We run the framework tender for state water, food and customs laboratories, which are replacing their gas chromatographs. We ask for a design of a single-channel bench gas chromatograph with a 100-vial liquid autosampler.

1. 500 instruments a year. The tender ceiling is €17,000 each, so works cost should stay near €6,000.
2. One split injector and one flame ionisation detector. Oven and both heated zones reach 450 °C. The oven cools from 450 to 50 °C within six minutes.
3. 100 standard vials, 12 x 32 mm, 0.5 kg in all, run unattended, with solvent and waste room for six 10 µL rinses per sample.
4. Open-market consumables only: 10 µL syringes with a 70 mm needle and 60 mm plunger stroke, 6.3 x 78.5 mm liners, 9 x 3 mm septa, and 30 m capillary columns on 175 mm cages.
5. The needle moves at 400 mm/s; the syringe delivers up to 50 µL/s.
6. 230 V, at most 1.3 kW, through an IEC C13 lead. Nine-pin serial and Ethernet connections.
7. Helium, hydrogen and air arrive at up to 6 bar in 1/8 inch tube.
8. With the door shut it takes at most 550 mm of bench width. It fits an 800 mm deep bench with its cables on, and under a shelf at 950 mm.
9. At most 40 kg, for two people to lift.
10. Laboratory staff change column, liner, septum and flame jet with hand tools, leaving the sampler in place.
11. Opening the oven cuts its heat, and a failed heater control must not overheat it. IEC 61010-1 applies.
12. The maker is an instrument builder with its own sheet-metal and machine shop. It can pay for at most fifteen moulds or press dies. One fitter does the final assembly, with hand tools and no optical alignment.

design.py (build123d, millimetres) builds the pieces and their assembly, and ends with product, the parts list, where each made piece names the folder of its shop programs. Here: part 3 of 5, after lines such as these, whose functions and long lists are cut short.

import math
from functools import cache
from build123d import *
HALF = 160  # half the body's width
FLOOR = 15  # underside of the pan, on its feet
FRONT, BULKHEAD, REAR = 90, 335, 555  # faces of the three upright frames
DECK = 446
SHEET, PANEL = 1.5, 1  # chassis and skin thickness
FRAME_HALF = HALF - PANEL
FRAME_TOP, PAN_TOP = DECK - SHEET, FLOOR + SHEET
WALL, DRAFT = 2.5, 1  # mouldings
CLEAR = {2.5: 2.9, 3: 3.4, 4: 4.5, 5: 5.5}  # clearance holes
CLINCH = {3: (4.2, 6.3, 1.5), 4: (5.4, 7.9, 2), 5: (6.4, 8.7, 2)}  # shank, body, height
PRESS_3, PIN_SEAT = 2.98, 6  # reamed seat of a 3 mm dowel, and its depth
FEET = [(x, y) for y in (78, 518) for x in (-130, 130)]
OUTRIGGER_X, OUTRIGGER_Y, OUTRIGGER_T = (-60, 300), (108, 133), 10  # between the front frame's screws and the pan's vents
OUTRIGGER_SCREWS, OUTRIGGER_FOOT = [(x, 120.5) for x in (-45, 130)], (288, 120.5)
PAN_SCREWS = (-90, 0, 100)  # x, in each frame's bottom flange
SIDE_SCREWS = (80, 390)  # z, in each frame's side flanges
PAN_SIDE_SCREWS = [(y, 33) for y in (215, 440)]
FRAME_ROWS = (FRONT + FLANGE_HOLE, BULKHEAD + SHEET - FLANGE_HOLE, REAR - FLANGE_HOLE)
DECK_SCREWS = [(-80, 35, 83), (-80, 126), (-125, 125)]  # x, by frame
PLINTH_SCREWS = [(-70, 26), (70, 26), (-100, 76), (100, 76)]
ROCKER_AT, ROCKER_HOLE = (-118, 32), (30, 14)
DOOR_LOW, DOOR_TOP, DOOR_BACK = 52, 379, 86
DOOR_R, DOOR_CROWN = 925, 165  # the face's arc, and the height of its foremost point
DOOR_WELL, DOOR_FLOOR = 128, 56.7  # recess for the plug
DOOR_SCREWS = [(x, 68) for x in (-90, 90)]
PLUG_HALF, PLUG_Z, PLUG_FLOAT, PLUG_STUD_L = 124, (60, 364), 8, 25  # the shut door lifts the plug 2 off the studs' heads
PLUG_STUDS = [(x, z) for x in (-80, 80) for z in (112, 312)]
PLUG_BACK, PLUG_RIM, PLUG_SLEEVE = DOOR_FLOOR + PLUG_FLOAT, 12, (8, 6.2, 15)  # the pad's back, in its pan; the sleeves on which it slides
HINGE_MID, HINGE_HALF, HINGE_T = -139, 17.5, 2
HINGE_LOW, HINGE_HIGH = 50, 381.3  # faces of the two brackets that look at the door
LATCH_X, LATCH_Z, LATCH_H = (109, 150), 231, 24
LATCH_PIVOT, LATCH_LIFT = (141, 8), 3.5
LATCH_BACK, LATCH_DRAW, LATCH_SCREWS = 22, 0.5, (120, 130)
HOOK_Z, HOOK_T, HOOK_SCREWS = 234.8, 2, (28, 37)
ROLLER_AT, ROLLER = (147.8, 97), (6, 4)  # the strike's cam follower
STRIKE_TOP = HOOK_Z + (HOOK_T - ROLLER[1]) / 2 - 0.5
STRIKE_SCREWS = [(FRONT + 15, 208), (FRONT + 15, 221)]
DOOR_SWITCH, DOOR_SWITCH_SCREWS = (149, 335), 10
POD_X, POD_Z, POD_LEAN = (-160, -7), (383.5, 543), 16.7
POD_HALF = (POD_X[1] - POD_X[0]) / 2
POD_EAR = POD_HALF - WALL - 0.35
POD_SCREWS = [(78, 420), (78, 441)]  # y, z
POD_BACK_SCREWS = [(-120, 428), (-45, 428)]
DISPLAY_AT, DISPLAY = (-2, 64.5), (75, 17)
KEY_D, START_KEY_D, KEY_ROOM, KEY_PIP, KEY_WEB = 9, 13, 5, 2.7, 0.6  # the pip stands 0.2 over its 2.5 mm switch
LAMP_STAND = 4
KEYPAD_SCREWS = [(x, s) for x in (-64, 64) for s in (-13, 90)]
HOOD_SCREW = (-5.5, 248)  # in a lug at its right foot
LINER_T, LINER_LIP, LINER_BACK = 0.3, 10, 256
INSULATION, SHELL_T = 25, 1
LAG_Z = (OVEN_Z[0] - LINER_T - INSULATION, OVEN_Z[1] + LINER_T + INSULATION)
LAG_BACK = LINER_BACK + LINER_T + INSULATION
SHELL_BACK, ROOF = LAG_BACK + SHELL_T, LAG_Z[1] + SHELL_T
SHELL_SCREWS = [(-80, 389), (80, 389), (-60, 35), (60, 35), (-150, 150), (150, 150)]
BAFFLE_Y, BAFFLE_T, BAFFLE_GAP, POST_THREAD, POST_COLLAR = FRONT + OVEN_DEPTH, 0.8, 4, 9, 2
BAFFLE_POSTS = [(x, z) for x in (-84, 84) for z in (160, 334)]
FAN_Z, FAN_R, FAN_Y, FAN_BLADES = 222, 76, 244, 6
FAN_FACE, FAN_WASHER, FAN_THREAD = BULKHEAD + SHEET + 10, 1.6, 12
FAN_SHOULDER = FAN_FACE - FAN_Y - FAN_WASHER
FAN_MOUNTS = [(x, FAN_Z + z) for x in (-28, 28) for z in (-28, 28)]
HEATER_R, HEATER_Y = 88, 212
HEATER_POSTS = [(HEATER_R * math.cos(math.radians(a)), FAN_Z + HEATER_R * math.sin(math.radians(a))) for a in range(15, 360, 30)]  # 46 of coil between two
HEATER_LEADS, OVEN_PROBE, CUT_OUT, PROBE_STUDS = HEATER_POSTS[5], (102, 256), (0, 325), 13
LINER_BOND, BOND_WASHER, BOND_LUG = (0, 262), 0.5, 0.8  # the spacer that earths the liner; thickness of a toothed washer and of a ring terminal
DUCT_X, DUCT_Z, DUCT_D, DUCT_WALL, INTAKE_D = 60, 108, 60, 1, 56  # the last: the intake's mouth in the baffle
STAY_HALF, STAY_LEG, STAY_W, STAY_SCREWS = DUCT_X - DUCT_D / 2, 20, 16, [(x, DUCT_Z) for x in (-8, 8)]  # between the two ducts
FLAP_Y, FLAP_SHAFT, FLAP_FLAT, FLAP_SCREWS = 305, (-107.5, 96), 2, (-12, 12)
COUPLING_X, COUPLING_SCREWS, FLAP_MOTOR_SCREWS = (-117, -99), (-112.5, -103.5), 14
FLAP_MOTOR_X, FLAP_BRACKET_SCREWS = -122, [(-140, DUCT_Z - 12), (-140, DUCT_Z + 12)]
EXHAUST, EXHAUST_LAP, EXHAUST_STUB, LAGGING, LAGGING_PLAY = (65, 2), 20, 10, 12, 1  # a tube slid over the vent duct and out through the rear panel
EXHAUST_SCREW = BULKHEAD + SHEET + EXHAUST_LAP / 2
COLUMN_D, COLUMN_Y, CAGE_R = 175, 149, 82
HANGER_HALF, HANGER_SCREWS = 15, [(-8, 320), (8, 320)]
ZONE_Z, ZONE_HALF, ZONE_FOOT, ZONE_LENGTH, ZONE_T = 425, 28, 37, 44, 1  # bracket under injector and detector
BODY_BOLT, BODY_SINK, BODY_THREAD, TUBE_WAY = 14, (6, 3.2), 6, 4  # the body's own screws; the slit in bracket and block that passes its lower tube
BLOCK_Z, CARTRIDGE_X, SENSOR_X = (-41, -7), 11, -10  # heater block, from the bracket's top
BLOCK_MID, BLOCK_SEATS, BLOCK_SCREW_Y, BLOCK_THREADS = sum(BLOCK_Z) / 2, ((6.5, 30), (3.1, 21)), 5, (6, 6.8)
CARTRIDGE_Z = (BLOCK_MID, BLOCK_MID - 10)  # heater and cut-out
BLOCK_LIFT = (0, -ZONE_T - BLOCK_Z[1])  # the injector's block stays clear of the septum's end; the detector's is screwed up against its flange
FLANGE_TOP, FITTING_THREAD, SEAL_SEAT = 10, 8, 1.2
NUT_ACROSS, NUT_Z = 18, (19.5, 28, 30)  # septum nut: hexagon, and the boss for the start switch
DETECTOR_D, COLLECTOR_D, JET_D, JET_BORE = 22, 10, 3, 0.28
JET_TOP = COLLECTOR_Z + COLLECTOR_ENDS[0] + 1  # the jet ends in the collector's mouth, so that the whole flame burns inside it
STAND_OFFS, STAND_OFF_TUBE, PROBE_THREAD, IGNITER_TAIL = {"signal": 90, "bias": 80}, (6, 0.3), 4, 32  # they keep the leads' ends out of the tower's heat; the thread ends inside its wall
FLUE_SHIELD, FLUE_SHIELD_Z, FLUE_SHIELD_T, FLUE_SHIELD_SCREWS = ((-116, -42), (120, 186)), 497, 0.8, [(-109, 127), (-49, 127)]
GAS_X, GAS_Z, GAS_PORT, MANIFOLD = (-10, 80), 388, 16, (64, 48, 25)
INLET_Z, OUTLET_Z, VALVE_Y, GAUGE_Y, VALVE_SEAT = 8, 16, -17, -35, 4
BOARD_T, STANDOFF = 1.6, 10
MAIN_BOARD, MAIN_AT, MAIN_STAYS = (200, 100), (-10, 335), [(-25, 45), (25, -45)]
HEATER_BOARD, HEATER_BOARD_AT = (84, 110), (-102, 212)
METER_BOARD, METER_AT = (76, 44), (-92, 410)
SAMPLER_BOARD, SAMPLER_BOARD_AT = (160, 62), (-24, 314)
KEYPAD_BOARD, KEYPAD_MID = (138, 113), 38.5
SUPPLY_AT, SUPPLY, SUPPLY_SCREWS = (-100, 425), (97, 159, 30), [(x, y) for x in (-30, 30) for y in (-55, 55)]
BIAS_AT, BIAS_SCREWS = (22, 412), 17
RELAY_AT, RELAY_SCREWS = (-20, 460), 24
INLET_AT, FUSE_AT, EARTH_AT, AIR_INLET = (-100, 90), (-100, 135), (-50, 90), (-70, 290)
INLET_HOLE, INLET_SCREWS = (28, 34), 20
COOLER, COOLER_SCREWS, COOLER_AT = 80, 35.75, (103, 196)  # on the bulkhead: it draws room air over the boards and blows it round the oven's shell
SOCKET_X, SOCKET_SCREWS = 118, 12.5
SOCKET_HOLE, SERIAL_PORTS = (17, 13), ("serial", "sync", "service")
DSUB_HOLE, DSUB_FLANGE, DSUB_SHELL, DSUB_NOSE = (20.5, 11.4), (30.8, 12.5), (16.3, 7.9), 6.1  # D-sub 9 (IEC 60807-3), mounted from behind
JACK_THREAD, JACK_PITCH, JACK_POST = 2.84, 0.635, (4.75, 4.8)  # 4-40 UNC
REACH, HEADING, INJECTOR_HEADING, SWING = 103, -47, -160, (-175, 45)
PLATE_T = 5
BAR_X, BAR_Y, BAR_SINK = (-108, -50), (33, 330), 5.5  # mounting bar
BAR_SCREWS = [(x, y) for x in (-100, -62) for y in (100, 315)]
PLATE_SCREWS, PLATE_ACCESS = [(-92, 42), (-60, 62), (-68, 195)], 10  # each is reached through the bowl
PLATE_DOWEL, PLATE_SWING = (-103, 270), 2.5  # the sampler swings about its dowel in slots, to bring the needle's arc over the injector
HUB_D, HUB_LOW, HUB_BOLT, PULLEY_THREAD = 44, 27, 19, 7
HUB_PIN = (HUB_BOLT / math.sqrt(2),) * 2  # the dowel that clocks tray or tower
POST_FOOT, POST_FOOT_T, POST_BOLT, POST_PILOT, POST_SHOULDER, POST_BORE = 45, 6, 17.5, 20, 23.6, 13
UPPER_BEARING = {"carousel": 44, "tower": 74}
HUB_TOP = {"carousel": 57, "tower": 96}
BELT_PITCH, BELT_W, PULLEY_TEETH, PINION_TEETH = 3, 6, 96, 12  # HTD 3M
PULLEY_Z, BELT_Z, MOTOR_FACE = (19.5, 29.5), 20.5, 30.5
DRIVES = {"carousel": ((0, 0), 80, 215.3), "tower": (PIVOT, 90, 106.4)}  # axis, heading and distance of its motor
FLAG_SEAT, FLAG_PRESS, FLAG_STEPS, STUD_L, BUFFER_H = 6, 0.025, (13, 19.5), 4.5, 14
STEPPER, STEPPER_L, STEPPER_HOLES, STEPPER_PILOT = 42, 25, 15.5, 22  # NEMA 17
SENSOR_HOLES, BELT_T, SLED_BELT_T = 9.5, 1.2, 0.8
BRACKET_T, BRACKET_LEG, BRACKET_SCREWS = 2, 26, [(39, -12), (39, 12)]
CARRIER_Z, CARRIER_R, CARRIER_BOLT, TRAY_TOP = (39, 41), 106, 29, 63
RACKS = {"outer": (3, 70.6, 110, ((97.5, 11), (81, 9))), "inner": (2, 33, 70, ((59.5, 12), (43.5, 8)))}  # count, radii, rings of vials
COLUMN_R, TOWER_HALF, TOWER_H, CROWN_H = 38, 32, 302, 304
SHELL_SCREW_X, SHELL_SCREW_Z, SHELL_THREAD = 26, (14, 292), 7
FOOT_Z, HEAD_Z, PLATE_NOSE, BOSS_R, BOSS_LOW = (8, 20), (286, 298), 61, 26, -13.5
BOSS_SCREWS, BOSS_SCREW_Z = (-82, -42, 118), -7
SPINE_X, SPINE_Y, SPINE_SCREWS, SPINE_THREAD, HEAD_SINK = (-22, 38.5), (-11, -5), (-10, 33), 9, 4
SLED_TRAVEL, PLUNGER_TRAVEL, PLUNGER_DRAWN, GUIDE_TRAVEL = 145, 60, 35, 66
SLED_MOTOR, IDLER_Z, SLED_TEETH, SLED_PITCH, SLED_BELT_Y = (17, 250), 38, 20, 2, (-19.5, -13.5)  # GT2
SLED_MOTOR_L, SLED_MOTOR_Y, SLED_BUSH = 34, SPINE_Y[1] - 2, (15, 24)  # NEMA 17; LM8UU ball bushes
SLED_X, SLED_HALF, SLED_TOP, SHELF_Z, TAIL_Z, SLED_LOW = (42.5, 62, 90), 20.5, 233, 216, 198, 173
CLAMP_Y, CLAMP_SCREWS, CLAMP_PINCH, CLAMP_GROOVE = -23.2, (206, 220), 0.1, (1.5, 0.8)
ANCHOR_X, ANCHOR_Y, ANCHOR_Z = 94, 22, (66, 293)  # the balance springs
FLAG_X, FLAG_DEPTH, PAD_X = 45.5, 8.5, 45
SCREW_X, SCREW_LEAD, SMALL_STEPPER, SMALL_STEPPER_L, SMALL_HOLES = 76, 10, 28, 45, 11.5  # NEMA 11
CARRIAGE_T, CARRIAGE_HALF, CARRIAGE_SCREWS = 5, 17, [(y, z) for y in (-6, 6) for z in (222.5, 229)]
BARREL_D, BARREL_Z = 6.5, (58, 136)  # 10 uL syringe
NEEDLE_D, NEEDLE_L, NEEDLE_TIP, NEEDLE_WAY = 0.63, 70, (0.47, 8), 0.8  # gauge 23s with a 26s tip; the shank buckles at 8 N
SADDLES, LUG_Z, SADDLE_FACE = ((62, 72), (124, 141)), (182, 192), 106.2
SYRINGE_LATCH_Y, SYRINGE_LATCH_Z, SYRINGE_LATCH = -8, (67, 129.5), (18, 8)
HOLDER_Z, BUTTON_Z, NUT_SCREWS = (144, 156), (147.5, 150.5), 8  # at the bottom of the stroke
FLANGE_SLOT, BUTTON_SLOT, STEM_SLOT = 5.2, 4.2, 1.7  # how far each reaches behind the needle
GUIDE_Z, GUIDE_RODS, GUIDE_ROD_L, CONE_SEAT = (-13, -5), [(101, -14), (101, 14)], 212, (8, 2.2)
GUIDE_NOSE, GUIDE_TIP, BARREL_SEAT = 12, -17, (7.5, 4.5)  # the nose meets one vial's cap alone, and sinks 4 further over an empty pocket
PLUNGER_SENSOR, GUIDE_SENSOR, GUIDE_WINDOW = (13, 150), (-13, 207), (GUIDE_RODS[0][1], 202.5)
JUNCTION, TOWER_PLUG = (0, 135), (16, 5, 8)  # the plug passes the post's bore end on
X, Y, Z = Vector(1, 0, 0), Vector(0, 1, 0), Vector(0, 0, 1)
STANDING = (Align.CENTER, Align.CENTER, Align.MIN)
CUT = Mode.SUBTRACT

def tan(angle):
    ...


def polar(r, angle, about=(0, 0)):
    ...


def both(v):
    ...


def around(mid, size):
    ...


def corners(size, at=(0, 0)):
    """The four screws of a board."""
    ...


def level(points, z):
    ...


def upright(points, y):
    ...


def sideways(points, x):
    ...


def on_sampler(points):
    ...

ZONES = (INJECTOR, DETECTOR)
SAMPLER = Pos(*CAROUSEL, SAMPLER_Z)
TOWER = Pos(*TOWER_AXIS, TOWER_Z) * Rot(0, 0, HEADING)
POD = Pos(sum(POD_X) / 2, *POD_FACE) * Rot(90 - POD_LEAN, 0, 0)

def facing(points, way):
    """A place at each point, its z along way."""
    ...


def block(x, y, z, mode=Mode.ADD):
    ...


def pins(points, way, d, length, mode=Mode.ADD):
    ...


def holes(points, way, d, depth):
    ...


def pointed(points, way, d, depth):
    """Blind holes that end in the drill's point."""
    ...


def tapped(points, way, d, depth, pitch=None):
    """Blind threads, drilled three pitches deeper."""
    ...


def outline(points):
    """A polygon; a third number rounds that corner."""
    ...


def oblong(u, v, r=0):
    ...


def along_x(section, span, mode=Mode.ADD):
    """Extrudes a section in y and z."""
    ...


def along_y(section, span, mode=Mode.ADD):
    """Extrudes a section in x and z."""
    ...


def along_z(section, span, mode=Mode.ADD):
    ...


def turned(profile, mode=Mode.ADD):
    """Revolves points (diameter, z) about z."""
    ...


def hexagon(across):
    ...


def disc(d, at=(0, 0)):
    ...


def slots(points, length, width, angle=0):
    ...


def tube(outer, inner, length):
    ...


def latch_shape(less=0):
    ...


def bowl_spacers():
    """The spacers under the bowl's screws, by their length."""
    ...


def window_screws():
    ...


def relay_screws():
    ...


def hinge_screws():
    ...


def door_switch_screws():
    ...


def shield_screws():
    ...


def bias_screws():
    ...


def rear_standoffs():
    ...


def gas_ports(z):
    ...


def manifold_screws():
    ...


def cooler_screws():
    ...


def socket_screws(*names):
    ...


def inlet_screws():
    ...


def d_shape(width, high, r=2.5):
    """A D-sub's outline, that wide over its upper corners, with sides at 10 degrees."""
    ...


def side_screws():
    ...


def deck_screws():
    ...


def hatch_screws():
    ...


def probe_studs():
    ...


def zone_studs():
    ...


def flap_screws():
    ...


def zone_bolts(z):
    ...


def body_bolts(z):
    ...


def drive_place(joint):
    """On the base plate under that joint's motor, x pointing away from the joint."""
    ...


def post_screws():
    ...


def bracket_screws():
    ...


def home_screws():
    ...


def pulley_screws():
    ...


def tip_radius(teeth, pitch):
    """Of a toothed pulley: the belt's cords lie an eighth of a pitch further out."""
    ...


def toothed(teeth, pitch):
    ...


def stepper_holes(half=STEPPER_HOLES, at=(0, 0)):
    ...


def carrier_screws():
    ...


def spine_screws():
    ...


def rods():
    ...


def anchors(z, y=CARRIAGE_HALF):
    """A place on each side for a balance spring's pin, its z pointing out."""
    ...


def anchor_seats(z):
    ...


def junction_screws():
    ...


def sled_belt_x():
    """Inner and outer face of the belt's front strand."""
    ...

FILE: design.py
def make_sled():
    """Bush block with the belt's tail behind and the plunger motor's shelf in front."""
    back, step, front = SLED_X
    tail, side = sled_belt_x()[1], CLAMP_Y - 3.3
    with BuildPart() as part:
        along_z(outline([(tail, side), (back + 2, side), (step + 6, -CARRIAGE_HALF, 8.2), (front, -CARRIAGE_HALF, 1), (front, CARRIAGE_HALF, 1), (step + 6, CARRIAGE_HALF, 8.2), (step - 4, SLED_HALF), (back, SLED_HALF, 1),
                         (back, SPINE_Y[0] - 2, 8.2), (tail, SPINE_Y[0] - 2)]), (SLED_LOW, SLED_TOP))
        block((step, front), both(30), (SLED_LOW, SHELF_Z), CUT)
        block((0, back), both(30), (SLED_LOW, TAIL_Z), CUT)
        holes(level(rods(), SLED_LOW), Z, SLED_BUSH[0], SLED_TOP - SLED_LOW)
        holes([(SCREW_X, 0, SHELF_Z)], Z, 8, 20)
        holes([(SCREW_X, 0, SLED_TOP)], -Z, STEPPER_PILOT + 0.1, 2.2)
        holes(level(stepper_holes(SMALL_HOLES, (SCREW_X, 0)), SHELF_Z), Z, 2.7, 20)
        pointed([(FLAG_X, 0, SLED_TOP)], -Z, PRESS_3, FLAG_DEPTH)
        tapped(sideways(CARRIAGE_SCREWS, front), -X, 3, 6)
        tapped([(tail, CLAMP_Y, z) for z in CLAMP_SCREWS], X, 3, 7)
    return part.part


def clamp_grooves():
    """Heights of the grooves that take the belt's teeth."""
    return [sum(CLAMP_SCREWS) / 2 + SLED_PITCH * k for k in range(-5, 6)]


def make_belt_clamp():
    """Its heel stands on the sled's tail; its toe meshes with eleven of the belt's teeth and pinches its back."""
    (inner, outer), mid = sled_belt_x(), sum(CLAMP_SCREWS) / 2
    toe, (width, depth) = inner + CLAMP_PINCH, CLAMP_GROOVE
    with BuildPart() as part:
        block((inner - 3, outer), (CLAMP_Y - 3.3, SPINE_Y[0] - 2), around(mid, 24))
        block((toe, outer), (SLED_BELT_Y[0] - 0.5, 0), around(mid, 24), CUT)
        along_x(slots([(SLED_BELT_Y[0] + 5, z) for z in clamp_grooves()], 10 + width, width), (toe - depth, outer), CUT)
        holes([(inner - 3, CLAMP_Y, z) for z in CLAMP_SCREWS], X, CLEAR[3], 4)
    return part.part


def make_syringe_carriage():
    """Two saddles for the barrel, a slot for its flange, a track for the plunger holder, eyes for the guide's rods, and a window through which a sensor sees one of them rise."""
    back, face = SLED_X[2], SLED_X[2] + CARRIAGE_T
    with BuildPart() as part:
        block((back, face), both(CARRIAGE_HALF), (SADDLES[0][0], SLED_TOP))
        block((face, SADDLE_FACE), both(CARRIAGE_HALF), SADDLES[0])
        block((face, SADDLE_FACE), both(10.6), SADDLES[1])
        for side in (-1, 1):
            block((face, SADDLE_FACE), (side * 9, side * CARRIAGE_HALF), LUG_Z)
        block((REACH - BARREL_D / 2, 120), both(BARREL_D / 2 + 0.05), (0, 150), CUT)
        block((REACH - FLANGE_SLOT, 120), both(11), (BARREL_Z[1], BARREL_Z[1] + 2.6), CUT)
        along_x(oblong(both(5.05), (HOLDER_Z[0] - 2.6, HOLDER_Z[1] + PLUNGER_TRAVEL + 2.6), 2.6), (back, face), CUT)
        holes(level(GUIDE_RODS, 0), Z, 3.1, SLED_TOP)
        holes(sideways(CARRIAGE_SCREWS + [PLUNGER_SENSOR, GUIDE_SENSOR, GUIDE_WINDOW], back), X, CLEAR[3], CARRIAGE_T)
        anchor_seats(ANCHOR_Z[0])
        tapped([(SADDLE_FACE, SYRINGE_LATCH_Y, z) for z in SYRINGE_LATCH_Z], -X, 3, 6)
    return part.part


def make_syringe_latch():
    """Swung aside, its hub and screw stand clear of the barrel's way out."""
    length, width = SYRINGE_LATCH
    with BuildPart() as part:
        along_z(slots([((length - width) / 2, 0)], length, width), (0, SHEET))
        holes([(0, 0, 0)], Z, CLEAR[3], SHEET)
    return part.part


def make_plunger_holder():
    """Rides on the lead nut; its nose is slotted for the plunger's stem and button."""
    with BuildPart() as part:
        side = [(SCREW_X - 12, 8, 1), (SCREW_X + 11.5, 8, 0.5), (SCREW_X + 11.5, 5, 2.2), (REACH + 5, 5)]
        along_z(outline(side + [(x, -y, *r) for x, y, *r in side[::-1]]), HOLDER_Z)
        block((REACH - BUTTON_SLOT, 120), both(6), (BUTTON_Z[0], BUTTON_Z[1] + 0.2), CUT)
        block((REACH - STEM_SLOT, 120), both(STEM_SLOT), (0, BUTTON_Z[0]), CUT)
        holes([(SCREW_X, 0, HOLDER_Z[0])], Z, 10, 12)
        tapped([(SCREW_X + x, 0, HOLDER_Z[0]) for x in both(NUT_SCREWS)], Z, 2.5, 6.5)
        holes([(REACH, 0, BUTTON_Z[1])], Z, 3, 6)
    return part.part


def make_needle_guide():
    """A bar with a round nose, whose counterbore takes the injector's cone; the barrel's end sinks into its top. PPSU stands for PEEK"""
    with BuildPart() as part:
        along_z(oblong(around(REACH, 14), both(CARRIAGE_HALF), 3), GUIDE_Z)
        pins([(REACH, 0, GUIDE_TIP)], Z, GUIDE_NOSE, GUIDE_Z[0] - GUIDE_TIP)
        holes([(REACH, 0, GUIDE_TIP)], Z, *CONE_SEAT)
        holes([(REACH, 0, GUIDE_Z[1])], -Z, *BARREL_SEAT)
        holes([(REACH, 0, GUIDE_TIP)], Z, NEEDLE_WAY, GUIDE_Z[1] - GUIDE_TIP)
        holes(level(GUIDE_RODS, GUIDE_Z[0]), Z, 3, 8)
    return part.part


def make_guide_spring():
    return tube(5, 4.2, LUG_Z[0] - SADDLES[0][1] - 4)


def make_balance_spring():
    return tube(7.6, 6.4, ANCHOR_Z[1] - ANCHOR_Z[0] - 3)


# ---------------------------------------------------------------- standard parts
def headed(d, length, head, key, tip=None):
    """A screw under a head of that profile, with its socket."""
    with BuildPart() as part:
        turned([(0, -length), *(tip or [(0.77 * d, -length), (d, 0.12 * d - length)]), (d, 0), *head, (0, head[-1][1])])
        along_z(hexagon(key), (0.45 * head[-1][1], head[-1][1]), CUT)
    return part.part


def make_cap_screw(d, length):
    across, key = {2.5: (4.5, 2), 3: (5.5, 2.5), 4: (7, 3), 5: (8.5, 4)}[d]
    return headed(d, length, [(across, 0), (across, 0.9 * d), (0.91 * across, d)], key)


def make_button_screw(d, length):
    return headed(d, length, [(1.9 * d, 0), (1.9 * d, 0.08 * d), (1.55 * d, 0.33 * d), (0.85 * d, 0.55 * d)], {2.5: 1.5, 3: 2, 4: 2.5}[d])


def make_tapping_screw(d, length):
    across = {2.2: 4.2, 4.2: 8}[d]
    return headed(d, length, [(across, 0), (across, 0.48 * d), (0.65 * across, 0.83 * d)], 0.7 * d, [(0.2 * d, -length), (d, 0.8 * d - length)])


def make_set_screw(d, length):
    with BuildPart() as part:
        turned([(0, -length), (0.77 * d, -length), (d, 0.12 * d - length), (d, 0), (0, 0)])
        along_z(hexagon(d / 2), (-0.39 * length, 0), CUT)
    return part.part


def make_clinch_nut(d):
    shank, body, high = CLINCH[d]
    with BuildPart() as part:
        turned([(d, -0.9), (shank, -0.9), (shank, 0), (body, 0), (body, high), (d, high)])
    return part.part


def make_nut(d, across, high):
    with BuildPart() as part:
        along_z(hexagon(across), (0, high))
        holes([(0, 0, 0)], Z, d, high)
    return part.part


def make_dowel(d, length):
    with BuildPart() as part:
        Cylinder(d / 2, length, align=STANDING)
        chamfer(part.edges().filter_by(GeomType.CIRCLE), 0.3)
    return part.part


def make_spring_pin():
    """Its head keeps a spring's loop."""
    return lathe((0, 0), (2.4, 0), (3, 0.3), (3, 12), (5.2, 12), (4.6, 13.1), (2, 13.8), (0, 13.8))


def lathe(*profile):
    with BuildPart() as part:
        turned(profile)
    return part.part


def make_fitting(d, length, across, body, bore):
    """A thread below z = 0, a hexagon, and a nut or can above it."""
    with BuildPart() as part:
        along_z(hexagon(across), (0, 4))
        pins([(0, 0, 0)], -Z, d, length)
        pins([(0, 0, 4)], Z, *body)
        if bore:
            holes([(0, 0, -length)], Z, bore, length + 4 + body[1])
    return part.part


def make_spacer(length, across=7, d=4):
    with BuildPart() as part:
        along_z(hexagon(across), (0, length))
        pins([(0, 0, 0)], -Z, d, STUD_L)
        holes([(0, 0, length)], -Z, d, min(length - 1, 8))
    return part.part


def make_bushing(d, sheet=SHEET):
    return lathe((d - 3, -4), (d - 1, -4), (d + 0.7, -sheet - 0.1), (d, -sheet - 0.1), (d, 0), (d + 3, 0), (d + 3, 1.5), (d - 3, 1.5))


def make_column_fitting():
    """The cross in its seat lets gas pass between the liner's foot and the gap round it."""
    with BuildPart() as part:
        add(make_fitting(8, 6, 10, (6, 10), 1))
        with Locations((0, 0, -6)), PolarLocations(0, 2, angular_range=180):
            Box(8, 1, 0.8, align=STANDING, mode=CUT)
    return part.part


def make_gas_valve():
    """Its nose seals in the manifold's seat, so that gas can only pass through the valve."""
    side = OUTLET_Z - MANIFOLD[2]
    with BuildPart() as part:
        add(make_fitting(10, 7, 15, (16, 20), 0))
        pins([(0, 0, 0)], -Z, VALVE_SEAT, 15)
        holes([(0, 0, -15)], Z, 2, 16 + side)
        holes([(0, -VALVE_SEAT, side)], Y, 2, 2 * VALVE_SEAT)
    return part.part


def make_needle_valve():
    """Origin on the panel's inside; the stem points along z."""
    with BuildPart() as part:
        along_z(hexagon(14), (-22, 0))
        pins([(0, 0, 0)], Z, 8, 8)
        pins([(0, 0, 8)], Z, 5, 8)
        block(both(3), both(0.4), (14.5, 16), CUT)
    return part.part


def make_flame_tip():
    """Its metal tip, from below the bias probe's pin upward, stands on a ceramic neck."""
    return lathe((1, -70), (6.3, -70), (6.3, 9.7), (JET_D, 9.7), (JET_D, JET_TOP), (JET_BORE, JET_TOP), (JET_BORE, JET_TOP - 3), (1, JET_TOP - 3))


def make_stand_off_probe(length, touch):
    """Only its sprung pin, in a ceramic nose, goes on from the earthed thread to the diameter that it touches; a thin tube carries the hexagon and the coaxial socket. Origin on the tower."""
    pin, (across, wall), cool = (DETECTOR_D - touch) / 2, STAND_OFF_TUBE, length - 12
    with BuildPart() as part:
        turned([(0, -pin), (1, -pin), (1, 1 - pin), (3, 1 - pin), (3, -PROBE_THREAD), (5, -PROBE_THREAD), (5, 0), (8, 0), (8, 2), (across, 2), (across, length), (0, length)])
        turned([(1, 2), (across - 2 * wall, 2), (across - 2 * wall, cool), (1, cool)], CUT)
        along_z(hexagon(8), (cool, cool + 5))
    return part.part


def make_bias_supply():
    with BuildPart() as part:
        block(both(BIAS_SCREWS + 4), (0, 2), both(5))
        block(both(13), (0, 12), both(10))
        holes([(x, 0, 0) for x in both(BIAS_SCREWS)], Y, CLEAR[3], 2)
    return part.part


def make_thumb_screw():
    with BuildPart() as part:
        turned([(0, -6), (3, -6), (3, 0), (8, 0), (8, 3.5), (7, 4), (0, 4)])
        holes(level([polar(4.3, 30 * k) for k in range(12)], 0), Z, 1.2, 4)
    return part.part


def make_cover_screw():
    with BuildPart() as part:
        turned([(0, -6), (3, -6), (3, 0), (6, 0), (6, 5), (12, 5), (12, 7), (11, 7.5), (0, 7.5)])
        holes(level([polar(6.3, 20 * k) for k in range(18)], 5), Z, 1.2, 2.5)
    return part.part


def make_start_switch():
    """A cap with two finger wings, under the cone that centres the needle's guide."""
    _, foot, roof = NUT_Z
    with BuildPart() as part:
        along_z(slots([(0, 0)], 28, 9), (foot, foot + 1.5))
        turned([(0, foot), (18, foot), (18, roof + 1), (7.6, roof + 1), (4, roof + 3), (3, roof + 3), (1.5, roof + 1.5), (0, roof + 1.5)])
        holes([(0, 0, foot)], Z, 10, roof - foot)
        holes([(0, 0, roof)], Z, 1.5, 3)
    return part.part


# ---------------------------------------------------------------- bought units of the body
def make_latch_case():
    x, y = LATCH_PIVOT
    with BuildPart() as part:
        along_y(latch_shape(), (0.3, 5))
        along_x(disc(2 * DOOR_R, (DOOR_R, DOOR_CROWN)), both(HALF), CUT)
        along_y(latch_shape(2.2), (0.3, LATCH_BACK))
        along_y(latch_shape(3.7), (0, 14), CUT)
        block((x - 3 - (LATCH_BACK - y) * tan(LATCH_LIFT), x + 3), (14, LATCH_BACK), around(LATCH_Z, 8), CUT)
        holes([(x, y, LATCH_Z - 9.3)], Z, 3.1, 18.6)
        holes([(s, LATCH_BACK, LATCH_Z) for s in LATCH_SCREWS], -Y, 3, 6.5)
    return part.part


def make_latch_paddle():
    x, y = LATCH_PIVOT
    with BuildPart() as part:
        along_y(latch_shape(4.2), (1, 5))
        block((100, LATCH_X[0] + 11), (0, 6), (200, 260), CUT)
        block(around(x, 6), (5, HOOK_SCREWS[1] + 5), (2 * LATCH_Z - HOOK_Z, HOOK_Z))
        pins([(x, y, LATCH_Z - 9.25)], Z, 3, 18.5)
        holes([(x, s, HOOK_Z) for s in HOOK_SCREWS], -Z, 3, 6)
    return part.part

def make_roller_stud():
    """Origin on its shoulder; the roller runs on needles between shoulder and head."""
    top = ROLLER[1] + 0.55
    with BuildPart() as part:
        turned([(0, -6), (3, -6), (3, 0), (5, 0), (5, 0.45), (4, 0.45), (4, top), (5, top), (5, top + 1.5), (0, top + 1.5)])
        along_z(hexagon(1.5), (top, top + 1.5), CUT)
    return part.part


def make_door_plug():
    across, _, length = PLUG_SLEEVE
    with BuildPart() as part:
        along_y(oblong(both(PLUG_HALF), PLUG_Z, 8), (PLUG_BACK, PLUG_BACK + INSULATION))
        fillet(part.faces().sort_by(Axis.Y)[-1].edges(), 3)
        fillet(part.faces().sort_by(Axis.Y)[0].edges(), PANEL)
        holes(upright(PLUG_STUDS, PLUG_BACK), Y, across + 0.2, INSULATION)
        holes(upright(PLUG_STUDS, PLUG_BACK + INSULATION), -Y, 17, INSULATION - length)
    return part.part


def make_plug_stud():
    with BuildPart() as part:
        turned([(0, -PLUG_STUD_L - 5), (4, -PLUG_STUD_L - 5), (4, -PLUG_STUD_L), (6, -PLUG_STUD_L), (6, 0), (16, 0), (16, 1), (8, 3), (0, 3)])
        along_z(hexagon(3), (1, 3), CUT)
    return part.part


def make_door_switch():
    with BuildPart() as part:
        block(both(5), (0, 20), both(15))
        pins([(0, 0, 0)], -Y, 5, FRONT + SHEET - DOOR_BACK)
        holes([(0, 0, z) for z in both(DOOR_SWITCH_SCREWS)], Y, 3, 6)
    return part.part


def make_rocker():
    """Origin on the plinth's face."""
    with BuildPart() as part:
        along_y(oblong(both(17), both(9), 1.5), (-2, 0))
        block(both(ROCKER_HOLE[0] / 2 - 0.1), (0, 20), both(ROCKER_HOLE[1] / 2 - 0.1))
        for x in both(ROCKER_HOLE[0] / 2):
            along_z(outline([(0.9 * x, WALL + 0.3), (x + math.copysign(0.6, x), WALL + 0.3), (0.98 * x, 12), (0.9 * x, 12)]), both(3))
        along_z(outline([(-13, -2), (-13, -5.5), (0, -3), (13, -2.8), (13, -2)]), both(6))
    return part.part


def make_display():
    with BuildPart() as part:
        block(both(DISPLAY[0] / 2 + 2), both(DISPLAY[1] / 2 + 2), (0, KEY_ROOM))
        along_z(oblong(both(DISPLAY[0] / 2 - 0.2), both(DISPLAY[1] / 2 - 0.2), 1), (KEY_ROOM, KEY_ROOM + WALL))
    return part.part


def make_lamp():
    with BuildPart() as part:
        turned([(0, 0), (3.8, 0), (3.8, 1), (3, 1), (3, 5.2, 1.4), (0, 5.2)])
        block(both(1.5), both(0.25), (-LAMP_STAND, 0))
    return part.part


def make_fan_motor():
    """Origin on its front face; the shaft leaves along z."""
    with BuildPart() as part:
        turned([(8.1, 0), (90, 0, 3), (90, -14), (86, -14), (86, -56), (90, -56), (90, -70, 6), (0, -70), (0, -66), (8.1, -66)])
        holes([(x, z - FAN_Z, 0) for x, z in FAN_MOUNTS], -Z, 4, 8)
    return part.part


def make_fan_rotor():
    shoulder, end = FAN_SHOULDER, FAN_SHOULDER + FAN_THREAD
    with BuildPart() as part:
        turned([(0, -65.9), (8, -65.9), (8, shoulder), (6, shoulder), (6, end), (0, end)])
        block((2.2, 4), both(4), (shoulder, end), CUT)
    return part.part


def make_gear_motor():
    with BuildPart() as part:
        turned([(6.1, 2), (12, 2), (12, 0), (35, 0), (35, -14), (33, -14), (33, -27, 1), (0, -27), (0, -8), (6.1, -8)])
        holes([(x, 0, 0) for x in both(FLAP_MOTOR_SCREWS)], -Z, 3, 6)
    return part.part


def make_gear_output():
    with BuildPart() as part:
        pins([(0, 0, -7.9)], Z, 6, 21.9)
        block(both(4), (FLAP_FLAT, 4), (4, 14), CUT)
    return part.part


def make_oven_heater():
    """An open coil threaded through twelve ceramic posts, of which one runs on as a tail through the rear wall."""
    back = BAFFLE_Y + BAFFLE_T
    with BuildPart() as part:
        with Locations(Plane((0, HEATER_Y, FAN_Z), z_dir=Y)):
            Torus(HEATER_R, 3.5)
        pins(upright(HEATER_POSTS, back), Y, 11, HEATER_Y + 6 - back)
        pins(upright([HEATER_LEADS], HEATER_Y - 5), Y, 8, SHELL_BACK + 11 - HEATER_Y)
        holes(upright(HEATER_POSTS, back), Y, 3, 6)
    return part.part


def make_probe(head, length):
    """A sheathed stem below a flange for two studs."""
    with BuildPart() as part:
        along_z(slots([(0, 0)], 2 * PROBE_STUDS + 8, 8), (0, 1))
        pins([(0, 0, 0)], Z, head, 12)
        pins([(0, 0, 0)], -Z, 4, length)
        holes([(x, 0, 0) for x in both(PROBE_STUDS)], Z, CLEAR[3], 1)
    return part.part


def make_column():
    """The coil of capillary on its wire cage."""
    with BuildPart() as part:
        turned([(COLUMN_D - 4, -6, 1.5), (COLUMN_D + 4, -6, 1.5), (COLUMN_D + 4, 6, 1.5), (COLUMN_D - 4, 6, 1.5)])
        for z in (-9, 7.5):
            turned([(2 * CAGE_R, z), (2 * CAGE_R + 3, z), (2 * CAGE_R + 3, z + 1.5), (2 * CAGE_R, z + 1.5)])
        with PolarLocations(CAGE_R + 2.6, 6):
            Box(3.5, 1.5, 17)
    return part.part


def make_column_nut():
    with BuildPart() as part:
        along_z(hexagon(8), (0, 12))
        turned([(0, 0), (1, 0), (1, 3), (3, 3), (3, 6), (6, 6), (6, 12), (0, 12)], CUT)
    return part.part


def make_supply():
    with BuildPart() as part:
        block(both(SUPPLY[0] / 2), both(SUPPLY[1] / 2), (0, SUPPLY[2]))
        block(both(40), (SUPPLY[1] / 2 - 14, SUPPLY[1] / 2), (20, SUPPLY[2]), CUT)
        along_z(slots([(0, 10 * k) for k in range(-6, 6)], 80, 4), (SUPPLY[2] - 1, SUPPLY[2]), CUT)
        holes(level(SUPPLY_SCREWS, 0), Z, 4, 5.5)
    return part.part


def make_solid_state_relay():
    with BuildPart() as part:
        block(both(22), both(29), (0, 23))
        for y in both(RELAY_SCREWS):
            along_z(slots([(0, y + math.copysign(5, y))], 19, 9, 90), (3, 23), CUT)
        holes([(0, y, 0) for y in both(RELAY_SCREWS)], Z, CLEAR[4], 3)
    return part.part


def make_mains_inlet():
    """IEC C14; origin on the panel's outside."""
    with BuildPart() as part:
        along_y(oblong(both(INLET_SCREWS + 5), both(INLET_HOLE[1] / 2 + 2), 6), (0, 3))
        along_y(oblong(both(INLET_HOLE[0] / 2 - 0.2), both(INLET_HOLE[1] / 2 - 0.2), 2), (-42, 0))
        along_y(outline([(-12, -4), (12, -4), (12, 7), (7, 12), (-7, 12), (-12, 7)]), (-14, 3), CUT)
        pins([(-7, -14, 2), (7, -14, 2), (0, -14, 6)], Y, 3, 12)
        holes([(x, 0, 0) for x in both(INLET_SCREWS)], Y, CLEAR[3], 3)
    return part.part


def make_socket(mouth):
    """A flange behind the panel, and a nose through it; origin on the panel's inside."""
    with BuildPart() as part:
        along_y(oblong(both(SOCKET_SCREWS + 3.5), both(8), 1), (-5, 0))
        along_y(oblong(both(SOCKET_HOLE[0] / 2 - 0.2), both(SOCKET_HOLE[1] / 2 - 0.2), 1), (-14, 5))
        along_y(mouth, (-2, 5), CUT)
        holes([(x, 0, 0) for x in both(SOCKET_SCREWS)], -Y, 3, 5)
    return part.part


def make_plug(mouth):
    with BuildPart() as part:
        along_y(offset(mouth, 0.02, kind=Kind.INTERSECTION, mode=Mode.PRIVATE), (-2, 5))
        along_y(oblong(both(9), both(7), 3), (5, 24))
        pins([(0, 24, 0)], Y, 9, 6)
    return part.part


def make_signal_socket():
    """D-sub 9 with threaded inserts; origin on the panel's inside."""
    with BuildPart() as part:
        along_y(oblong(*(both(size / 2) for size in DSUB_FLANGE), 1), (-1, 0))
        along_y(d_shape(19.2, 10.7), (-14, 0))
        along_y(d_shape(*DSUB_SHELL), (0, DSUB_NOSE))
        holes([(2.77 * (k - (count - 1) / 2), DSUB_NOSE, z) for count, z in ((5, 1.42), (4, -1.42)) for k in range(count)], -Y, 1.1, 5)
        pins([(x, 0, 0) for x in both(SOCKET_SCREWS)], -Y, 5, 5.5)
        holes([(x, 0, 0) for x in both(SOCKET_SCREWS)], -Y, JACK_THREAD, 5.5)
    return part.part


def make_jack_post():
    across, high = JACK_POST
    with BuildPart() as part:
        along_z(hexagon(across), (0, high))
        pins([(0, 0, 0)], -Z, JACK_THREAD, 6)
        holes([(0, 0, high)], -Z, JACK_THREAD, 4)
    return part.part


def make_serial_plug():
    """Its shell goes over the socket's, and its flange bears on the jack posts; origin as the socket's."""
    flange = SHEET + JACK_POST[1]
    with BuildPart() as part:
        along_y(d_shape(17.8, 9.3), (flange - 5.9, flange))
        along_y(d_shape(16.9, 8.4), (flange - 5.9, flange), CUT)
        along_y(oblong(both(16.5), both(7.5), 3), (flange, flange + 12))
        along_y(oblong(both(9), both(7), 3), (flange, 24))
        pins([(0, 24, 0)], Y, 9, 6)
        holes([(x, flange, 0) for x in both(SOCKET_SCREWS)], Y, 3.1, 12)
    return part.part


def make_cooler():
    with BuildPart() as part:
        along_y(oblong(both(COOLER / 2), both(COOLER / 2), 4), (-25, 0))
        holes([(0, 0, 0)], -Y, COOLER - 4, 25)
        pins([(0, 0, 0)], -Y, 32, 22)
        for k in range(7):
            with Locations(Rot(0, 360 * k / 7, 0) * Pos(27, -11, 0) * Rot(50, 0, 0)):
                Box(24, 20, 1.2)
        holes([(x - COOLER_AT[0], 0, z - COOLER_AT[1]) for x, z in cooler_screws()], -Y, 4, 8)
    return part.part


# ---------------------------------------------------------------- bought units of the sampler
def make_stepper(size=STEPPER, length=STEPPER_L, half=STEPPER_HOLES, d=3):
    """Origin on its face; the shaft leaves along z."""
    with BuildPart() as part:
        block(both(size / 2), both(size / 2), (-length, 0))
        chamfer(part.edges().filter_by(Axis.Z), size / 12)
        pins([(0, 0, 0)], Z, STEPPER_PILOT, 2)
        holes([(0, 0, 2)], -Z, 5.1, length)
        holes([(0, 0, -6)], -Z, size / 2 + 0.4, length - 12)
        holes(level(stepper_holes(half), 0), -Z, d, 5)
    return part.part


def make_stepper_shaft(length=STEPPER_L):
    with BuildPart() as part:
        pins([(0, 0, 2.1 - length)], Z, 5, length + 18.9)
        pins([(0, 0, -6.05)], -Z, STEPPER / 2, length - 12.1)
        block((2, 3), both(3), (6, 21), CUT)
    return part.part


def make_lead_screw():
    """With the rotor that it is part of."""
    with BuildPart() as part:
        pins([(0, 0, 2.1 - SMALL_STEPPER_L)], Z, 5, SMALL_STEPPER_L + 93)
        pins([(0, 0, -6.05)], -Z, SMALL_STEPPER / 2, SMALL_STEPPER_L - 12.1)
    return part.part


def make_pinion(teeth, pitch, hub_length=7):
    """Two flanges round a 7 mm face, and a hub for a set screw."""
    flange = 2 * tip_radius(teeth, pitch) + 4
    with BuildPart() as part:
        along_z(toothed(teeth, pitch), (0, 7))
        pins([(0, 0, 0)], -Z, flange, 1)
        pins([(0, 0, 7)], Z, flange, 1 + hub_length)
        holes([(0, 0, -1)], Z, 5 if hub_length else 6.05, 16)
        if hub_length:
            holes([(0, 0, 11)], X, 3, flange)
    return part.part


def make_belt(near, far, distance, t):
    """A closed belt's back round two pulleys of those radii, the first at the origin and the other along x; its teeth are left off"""
    lean = math.degrees(math.acos((near - far) / distance))

    def loop(more):
        with BuildSketch(mode=Mode.PRIVATE) as sketch:
            with BuildLine():
                a, b = ([polar(r + more, turn, (x, 0)) for turn in turns] for r, x, turns in ((near, 0, (lean, 180, -lean)), (far, distance, (-lean, 0, lean))))
                ThreePointArc(*a)
                Line(a[2], b[0])
                ThreePointArc(*b)
                Line(b[2], a[0])
            make_face()
        return sketch.sketch

    with BuildPart() as part:
        along_z(loop(t), (0, BELT_W))
        along_z(loop(0), (0, BELT_W), CUT)
    return part.part


def make_home_switch():
    with BuildPart() as part:
        along_z(slots([(0, 0)], 2 * SENSOR_HOLES + 6.2, 6.2), (0, 2.5))
        block(both(6), both(3.1), (0, 11))
        block(both(2.5), both(4), (3, 11), CUT)
        holes([(x, 0, 0) for x in both(SENSOR_HOLES)], Z, 3.2, 2.5)
    return part.part


def make_plunger_sensor():
    with BuildPart() as part:
        block((-7, 0), both(4), both(6))
        holes([(0, 0, 0)], -X, 3, 6)
    return part.part


def make_junction():
    with BuildPart() as part:
        block(both(19), (0, 2.5), both(6))
        block(both(11.5), (0, 16), both(6))
        block(both(TOWER_PLUG[0] / 2), around(9, TOWER_PLUG[1]), (-6, -1), CUT)
        holes([(x - JUNCTION[0], 0, 0) for x, _ in junction_screws()], Y, CLEAR[3], 2.5)
    return part.part


def make_tower_plug():
    """Origin as the junction's."""
    width, depth, high = TOWER_PLUG
    with BuildPart() as part:
        block(both(width / 2 + 0.05), around(9, depth), (-1 - high, -1))
    return part.part


def make_lead_nut():
    with BuildPart() as part:
        along_z(slots([(0, 0)], 2 * NUT_SCREWS + 7, 11), (-2.5, 0))
        pins([(0, 0, 0)], Z, 10, 10)
        holes([(0, 0, -2.5)], Z, 5.05, 15)
        holes([(x, 0, 0) for x in both(NUT_SCREWS)], -Z, CLEAR[2.5], 2.5)
    return part.part


def make_syringe():
    (low, top), (thin, short), tip = BARREL_Z, NEEDLE_TIP, BARREL_Z[0] - NEEDLE_L
    return lathe((0, tip), (thin, tip), (thin, tip + short - 1), (NEEDLE_D, tip + short), (NEEDLE_D, low), (BARREL_D, low), (BARREL_D, top), (10, top), (10, top + 2.5), (0.6, top + 2.5), (0.6, low + 6), (0, low + 6))


def make_syringe_plunger():
    low, top = BARREL_Z
    return lathe((0, low + 6), (0.5, low + 6), (0.5, top + 2.5), (3, top + 2.5), (3, BUTTON_Z[0]), (8, BUTTON_Z[0]), (8, BUTTON_Z[1]), (0, BUTTON_Z[1]))


# ---------------------------------------------------------------- places
def on_board(at, face=BULKHEAD + STANDOFF, way=1):
    """A board on the bulkhead's standoffs, its parts toward way along y."""
    return Location(Plane((at[0], face, at[1]), x_dir=-way * X, z_dir=way * Y))


def motor_place(joint):
    return SAMPLER * drive_place(joint) * Pos(0, 0, MOTOR_FACE - PLATE_T) * Rot(180, 0, 0)


def hub_place(joint):
    return SAMPLER * Pos(*DRIVES[joint][0]) * Rot(0, 0, HEADING if joint == "tower" else 0)


def bearing_places():
    return [hub_place(joint) * Pos(0, 0, z) for joint in DRIVES for z in (HUB_LOW, UPPER_BEARING[joint])]


def within(place, points, way):
    return [place * p for p in facing(points, way)]


def two_sides(points, x):
    """At both sides of the body, x out from the middle; pointing out if x is positive, else in."""
    return facing(sideways(points, -abs(x)), -X * math.copysign(1, x)) + facing(sideways(points, abs(x)), X * math.copysign(1, x))


def frame_nuts(k):
    row = FRAME_ROWS[k]
    return (two_sides([(row, z) for z in SIDE_SCREWS], SHEET - FRAME_HALF) + facing([(x, row, PAN_TOP + SHEET) for x in PAN_SCREWS], Z)
            + facing([(x, row, FRAME_TOP - SHEET) for x in DECK_SCREWS[k]], -Z))


BOARDS = {"main": on_board(MAIN_AT), "heater": on_board(HEATER_BOARD_AT), "meter": on_board(METER_AT, BULKHEAD + SHEET - STANDOFF, -1),
          "keypad": POD * Pos(0, KEYPAD_MID, -WALL - KEY_ROOM - BOARD_T), "sampler": SAMPLER * Pos(*SAMPLER_BOARD_AT, PLATE_T + 6)}
KEYPAD = POD * Pos(0, 0, -WALL - KEY_ROOM)
SHIELD = on_board(METER_AT, BULKHEAD, -1)
ZONE = [Pos(*p, ZONE_Z) for p in ZONES]
BLOCKS = [at * Pos(0, 0, lift) for at, lift in zip(ZONE, BLOCK_LIFT)]
HINGES = [Pos(HINGE_MID, FRONT, HINGE_LOW) * Rot(0, 180, 0), Pos(HINGE_MID, FRONT, HINGE_HIGH)]
MANIFOLDS = [Pos(x, REAR - SHEET, GAS_Z) for x in GAS_X]
OUTLETS = facing(upright(gas_ports(OUTLET_Z), REAR - SHEET - MANIFOLD[1]), -Y)  # carrier, split vent, hydrogen, air
FAN = Location(Plane((0, FAN_FACE, FAN_Z), x_dir=X, z_dir=-Y))
FLAP_MOTOR = Location(Plane((FLAP_MOTOR_X, FLAP_Y, DUCT_Z), x_dir=-Z, z_dir=X))
SLED_DRIVE = TOWER * Location(Plane((SLED_MOTOR[0], SLED_MOTOR_Y, SLED_MOTOR[1]), x_dir=-X, z_dir=-Y))
PINIONS = [motor_place(joint) * Pos(0, 0, MOTOR_FACE - BELT_Z - BELT_W - 0.5) for joint in DRIVES] + [SLED_DRIVE * Pos(0, 0, SLED_MOTOR_Y - SLED_BELT_Y[1] - 0.5)]
IDLER = PINIONS[2] * Pos(0, SLED_MOTOR[1] - IDLER_Z, 0)
PLUNGER = TOWER * Pos(0, 0, PLUNGER_DRAWN)
PLUNGER_DRIVE = TOWER * Pos(SCREW_X, 0, SLED_TOP) * Rot(180, 0, 0)
VIAL_RING, VIAL_ANGLE = RACKS["outer"][3][0][0], 120 / 11 * 8.5
BONDS = facing(upright([EARTH_AT], REAR - SHEET), -Y) + facing(upright([LINER_BOND], SHELL_BACK) + upright(STAY_SCREWS, BULKHEAD + SHEET), Y) + facing(upright([LINER_BOND], LINER_BACK), -Y)  # toothed washers
LUGS = [at * Pos(0, 0, BOND_WASHER) for at in BONDS[:3]]
SQUARE_MOUTH, ROUND_MOUTH = oblong(both(6), both(4.5)), outline([(-5, -4.5), (5, -4.5), (5, 4.5, 4), (-5, 4.5, 4)])

# ---------------------------------------------------------------- fasteners: job -> kind, places (z out of the work), body
M3, M4 = "Button screw M3x6", "Button screw M4x8"
FASTENERS = {
    "pan nuts": ("Clinch nut M4", two_sides(PAN_SIDE_SCREWS, SHEET - FRAME_HALF)),
    "relay nuts": ("Clinch nut M3", facing(level(relay_screws(), FLOOR), -Z)),
    "foot nuts": ("Clinch nut M5", facing(level(FEET + OUTRIGGER_SCREWS, PAN_TOP), Z)),
    "feet": ("Cap screw M5x12", facing(level(FEET, 8), -Z)),
    "outrigger": ("Cap screw M5x12", facing(level(OUTRIGGER_SCREWS, FLOOR - OUTRIGGER_T + BAR_SINK), -Z)),
    "front nuts": ("Clinch nut M4", frame_nuts(0) + facing(upright(hinge_screws(), FRONT + SHEET), Y)),
    "pod back nuts": ("Clinch nut M3", facing(upright(POD_BACK_SCREWS, FRONT + SHEET), Y)),
    "unit nuts": ("Clinch nut M3", facing(upright(shield_screws(), BULKHEAD + SHEET), Y) + facing(upright(bias_screws(), BULKHEAD), -Y)),
    "bulkhead nuts": ("Clinch nut M4", frame_nuts(1)),
    "inlet nuts": ("Clinch nut M3", facing(upright(inlet_screws(), REAR - SHEET), -Y)),
    "rear nuts": ("Clinch nut M4", frame_nuts(2)),
    **{job: (M4, facing([(x, y, FLOOR) for x in PAN_SCREWS], -Z)) for job, y in zip(("front", "bulkhead", "rear"), FRAME_ROWS)},
    "shell nuts": ("Clinch nut M3", facing(upright(SHELL_SCREWS, FRONT + SHEET + SHELL_T), Y)),
    "baffle posts": (M4, facing(upright(BAFFLE_POSTS, SHELL_BACK), Y)),
    "shell studs": ("Stud M3x8", facing(upright(probe_studs(), LAG_BACK), Y) + facing(level(zone_studs(), LAG_Z[1]), Z)),
    "shell": (M3, facing(upright(SHELL_SCREWS, FRONT), -Y)),
    "probes": ("Nut M3", facing(upright(probe_studs(), SHELL_BACK + 1), Y)),
    "zones": ("Nut M3", facing(level(zone_studs(), ROOF + ZONE_T), Z)),
    "zone nuts": ("Clinch nut M3", within(ZONE[0], body_bolts(-ZONE_T), -Z)),
    **{f"zone body {k}": ("Cap screw M3x8", within(at, body_bolts(6 - BODY_SINK[1]), Z)) for k, at in enumerate(ZONE)},
    **{f"zone head {k}": ("Cap screw M3x8", within(at, zone_bolts(FLANGE_TOP), Z)) for k, at in enumerate(ZONE)},
    **{f"block {k}": ("Set screw M4x12", within(at, [(0, -18, BLOCK_MID)], -Y)) for k, at in enumerate(BLOCKS)},
    **{f"cartridge {k}": ("Set screw M3x4", within(at, [(CARTRIDGE_X + 7.2, BLOCK_SCREW_Y, z) for z in CARTRIDGE_Z], X) + within(at, [(SENSOR_X - 5.5, BLOCK_SCREW_Y, BLOCK_MID)], -X)) for k, at in enumerate(BLOCKS)},
    "flaps": (M3, facing([(x, FLAP_Y + FLAP_FLAT + PANEL, DUCT_Z) for x in flap_screws()], Y), "flaps"),
    "coupling": ("Set screw M3x4", facing([(x, FLAP_Y + FLAP_FLAT + 4, DUCT_Z) for x in COUPLING_SCREWS], Y), "flaps"),
    "flap motor": (M3, facing([(FLAP_MOTOR_X + SHEET, FLAP_Y, DUCT_Z + z) for z in both(FLAP_MOTOR_SCREWS)], X)),
    "flap bracket nuts": ("Clinch nut M3", facing(upright(FLAP_BRACKET_SCREWS, BULKHEAD - SHEET), -Y)),
    "flap bracket": (M3, facing(upright(FLAP_BRACKET_SCREWS, BULKHEAD + SHEET), Y)),
    "fan motor": ("Button screw M4x6", facing(upright(FAN_MOUNTS, BULKHEAD), -Y)),
    "standoffs": ("Standoff M3x10", facing(upright(rear_standoffs(), BULKHEAD), Y) + facing(upright(corners(METER_BOARD, METER_AT), BULKHEAD + SHEET), -Y)),
    "boards": (M3, facing(upright(rear_standoffs(), BULKHEAD + STANDOFF + BOARD_T), Y) + within(BOARDS["meter"], level(corners(METER_BOARD), BOARD_T), Z)),
    "shield": (M3, facing(upright(shield_screws(), BULKHEAD - PANEL), -Y)),
    "bias": (M3, facing(upright(bias_screws(), BULKHEAD + SHEET + 2), Y)),
    "heater": (M3, facing(upright(HEATER_POSTS, BAFFLE_Y), -Y)),
    "hanger": (M3, facing(upright(HANGER_SCREWS, BAFFLE_Y - PANEL), -Y)),
    "hanger nuts": ("Nut M3", facing(upright(HANGER_SCREWS, BAFFLE_Y + BAFFLE_T), Y)),
    "baffle": (M4, facing(upright(BAFFLE_POSTS, BAFFLE_Y), -Y)),
    "exhaust": ("Tapping screw 4.2x13", facing([(DUCT_X + EXHAUST[0] / 2, EXHAUST_SCREW, DUCT_Z)], X)),
    "relay": (M3, facing(level(relay_screws(), PAN_TOP + 3), Z)),
    "supply": ("Button screw M4x6", within(Pos(*SUPPLY_AT), level(SUPPLY_SCREWS, FLOOR), -Z)),
    "sockets": (M3, facing(upright(socket_screws("power", "network"), REAR) + upright(inlet_screws(), REAR + 3), Y)),
    "manifolds": (M4, facing(upright(manifold_screws(), REAR), Y)),
    "cooler": (M4, facing(upright(cooler_screws(), BULKHEAD), -Y)),
    "earth stud": ("Stud M4x10", facing(upright([EARTH_AT], REAR), -Y)),
    "earth": ("Nut M4", [LUGS[0] * Pos(0, 0, BOND_LUG)]),
    "shell bond": (M4, [LUGS[1] * Pos(0, 0, BOND_LUG)]),
    "liner bond": (M4, [BONDS[4] * Pos(0, 0, BOND_WASHER)]),
    "stay nuts": ("Clinch nut M4", facing(upright(STAY_SCREWS, BULKHEAD - PANEL), -Y)),
    "stay": (M4, [LUGS[2] * Pos(0, 0, BOND_LUG), BONDS[3] * Pos(0, 0, BOND_WASHER)]),
    "liner nuts": ("Clinch nut M3", facing(level(DOOR_SCREWS, DOOR_LOW + 2 * PANEL), Z) + facing(level(DOOR_SCREWS, DOOR_TOP - 2 * PANEL), -Z), "door"),
    "plug nuts": ("Clinch nut M4", facing(upright(PLUG_STUDS, DOOR_FLOOR - PANEL), -Y), "door"),
    "liner": (M3, facing(level(DOOR_SCREWS, DOOR_LOW), -Z) + facing(level(DOOR_SCREWS, DOOR_TOP), Z), "door"),
    "latch": (M3, facing([(x, LATCH_BACK + LATCH_DRAW + PANEL, LATCH_Z) for x in LATCH_SCREWS], Y), "door"),
    "hook": (M3, facing([(LATCH_PIVOT[0], y, HOOK_Z + HOOK_T) for y in HOOK_SCREWS], Z), "latch"),
    "hinges": (M4, facing(upright(hinge_screws(), FRONT - HINGE_T), -Y)),
    "strike nuts": ("Clinch nut M3", facing(sideways(STRIKE_SCREWS, FRAME_HALF - 2 * SHEET), -X)),
    "strike": (M3, facing(sideways(STRIKE_SCREWS, FRAME_HALF), X)),
    "roller": ("Nut M3", facing([(*ROLLER_AT, STRIKE_TOP - SHEET)], -Z)),
    "door switch": (M3, facing(upright(door_switch_screws(), FRONT), -Y)),
    "plinth": ("Tapping screw 4.2x13", facing(level(PLINTH_SCREWS, FLOOR), -Z)),
    "pod back": (M3, facing(upright(POD_BACK_SCREWS, FRONT - SHEET), -Y)),
    "keypad": ("Tapping screw 2.2x6.5", within(KEYPAD, level(KEYPAD_SCREWS, -BOARD_T), -Z)),
    "ear nuts": ("Clinch nut M3", [Pos(sum(POD_X) / 2) * p for p in two_sides(POD_SCREWS, SHEET - POD_EAR)]),
    "pod": (M3, [Pos(sum(POD_X) / 2) * p for p in two_sides(POD_SCREWS, POD_HALF - 0.2)]),
    "sides": (M4, two_sides(side_screws(), HALF)),
    "deck": (M4, facing(level([p for p in deck_screws() if p not in hatch_screws()], DECK), Z)),
    "hatch": (M4, facing(level(hatch_screws(), DECK + PANEL), Z)),
    "flue shield": ("Tapping screw 2.2x6.5", facing(level(FLUE_SHIELD_SCREWS, FLUE_SHIELD_Z - FLUE_SHIELD_T), -Z)),
    "hood nut": ("Clinch nut M3", facing(level([HOOD_SCREW], FRAME_TOP), -Z)),
    "hood": ("Cover screw", facing(level([HOOD_SCREW], DECK + WALL), Z)),
    "bar nuts": ("Clinch nut M5", facing(level(on_sampler(BAR_SCREWS), FRAME_TOP), -Z)),
    "bar": ("Cap screw M5x12", within(SAMPLER, level(BAR_SCREWS, -BAR_SINK), Z)),
    "bar dowel": ("Dowel 3x12", within(SAMPLER, [(*PLATE_DOWEL, PLATE_T - 12)], Z)),
    "plate": ("Cap screw M5x12", within(SAMPLER, level(PLATE_SCREWS, PLATE_T), Z)),
    "posts": ("Cap screw M4x10", within(SAMPLER, level(post_screws(), PLATE_T + POST_FOOT_T), Z)),
    "brackets": ("Button screw M4x6", within(SAMPLER, level(bracket_screws(), PLATE_T + BRACKET_T), Z)),
    "home": (M3, within(SAMPLER, level(home_screws(), PLATE_T + 2.5), Z)),
    "sampler board": (M3, within(BOARDS["sampler"], level(corners(SAMPLER_BOARD), BOARD_T), Z)),
    **{f"{joint} motor": (M3, within(motor_place(joint), level(stepper_holes(), BRACKET_T), Z)) for joint in DRIVES},
    **{f"{joint} pinion": ("Set screw M3x4", within(at, [(6, 0, 11)], X), f"{joint} rotor") for joint, at in zip([*DRIVES, "sled"], PINIONS)},
    **{f"{joint} pulley": ("Cap screw M3x12", within(hub_place(joint), level(pulley_screws(), PULLEY_Z[0]), -Z), joint) for joint in DRIVES},
    **{f"{joint} pin": ("Dowel 3x8", within(hub_place(joint), [(*HUB_PIN, HUB_TOP[joint] - 5)], Z), joint) for joint in DRIVES},
    "carrier": ("Button screw M3x8", within(SAMPLER, level(carrier_screws(), CARRIER_Z[0]), -Z), "carousel"),
    "bowl": (M4, within(SAMPLER, [(*p, PLATE_T + length + WALL) for length, points in bowl_spacers().items() for p in points], Z)),
    "boss": ("Black screw M4x8", [p for a in BOSS_SCREWS for p in within(TOWER, [(*polar(BOSS_R - 0.5, a), BOSS_SCREW_Z)], Vector(*polar(1, a)))], "tower"),
    "foot": ("Cap screw M3x20", within(TOWER, level(spine_screws(), FOOT_Z[0]), -Z), "tower"),
    "head": ("Cap screw M3x16", within(TOWER, level(spine_screws(), HEAD_Z[1] - HEAD_SINK), Z), "tower"),
    "sled home": (M3, within(TOWER, [(FLAG_X, y, HEAD_Z[0] - 2.5) for y in both(SENSOR_HOLES)], -Z), "tower"),
    "head anchor": ("Spring pin", [TOWER * at for at in anchors(ANCHOR_Z[1], CARRIAGE_HALF - 5)], "tower"),
    "sled motor": ("Button screw M3x8", within(TOWER, upright(stepper_holes(at=SLED_MOTOR), SPINE_Y[0]), -Y), "tower"),
    "idler": ("Button screw M4x16", within(IDLER, [(0, 0, 8.5)], Z), "tower"),
    "junction": (M3, within(TOWER, upright(junction_screws(), SPINE_Y[1] + 2.5), Y), "tower"),
    "shells": ("Button screw M3x8", [p for side in (-1, 1) for p in within(TOWER, [(SHELL_SCREW_X, side * TOWER_HALF, z) for z in SHELL_SCREW_Z], side * Y)], "tower"),
    **{f"{name} inserts": ("Insert M2.5", within(TOWER, upright(window_screws(), side * (TOWER_HALF - WALL)), side * Y), "tower") for name, side in (("near", -1), ("far", 1))},
    "window": ("Button screw M2.5x6", [p for side in (-1, 1) for p in within(TOWER, upright(window_screws(), side * TOWER_HALF), side * Y)], "tower"),
    "sled anchor": ("Spring pin", [TOWER * at for at in anchors(ANCHOR_Z[0], CARRIAGE_HALF - 5)], "sled"),
    "sled flag": ("Dowel 3x55", within(TOWER, [(FLAG_X, 0, SLED_TOP - 7)], Z), "sled"),
    "plunger motor": ("Cap screw M2.5x20", within(TOWER, level(stepper_holes(SMALL_HOLES, (SCREW_X, 0)), SHELF_Z), -Z), "sled"),
    "carriage": ("Button screw M3x10", within(TOWER, sideways(CARRIAGE_SCREWS + [PLUNGER_SENSOR, GUIDE_SENSOR], SLED_X[2] + CARRIAGE_T), X), "sled"),
    "belt clamp": ("Button screw M3x10", within(TOWER, [(sled_belt_x()[0] - 3, CLAMP_Y, z) for z in CLAMP_SCREWS], -X), "sled"),
    "syringe": ("Thumb screw", within(TOWER, [(REACH + BARREL_D / 2 + SHEET, SYRINGE_LATCH_Y, z) for z in SYRINGE_LATCH_Z], X), "sled"),
    "lead nut": ("Cap screw M2.5x8", within(PLUNGER, [(SCREW_X + x, 0, HOLDER_Z[0] - 2.5) for x in both(NUT_SCREWS)], -Z), "plunger"),
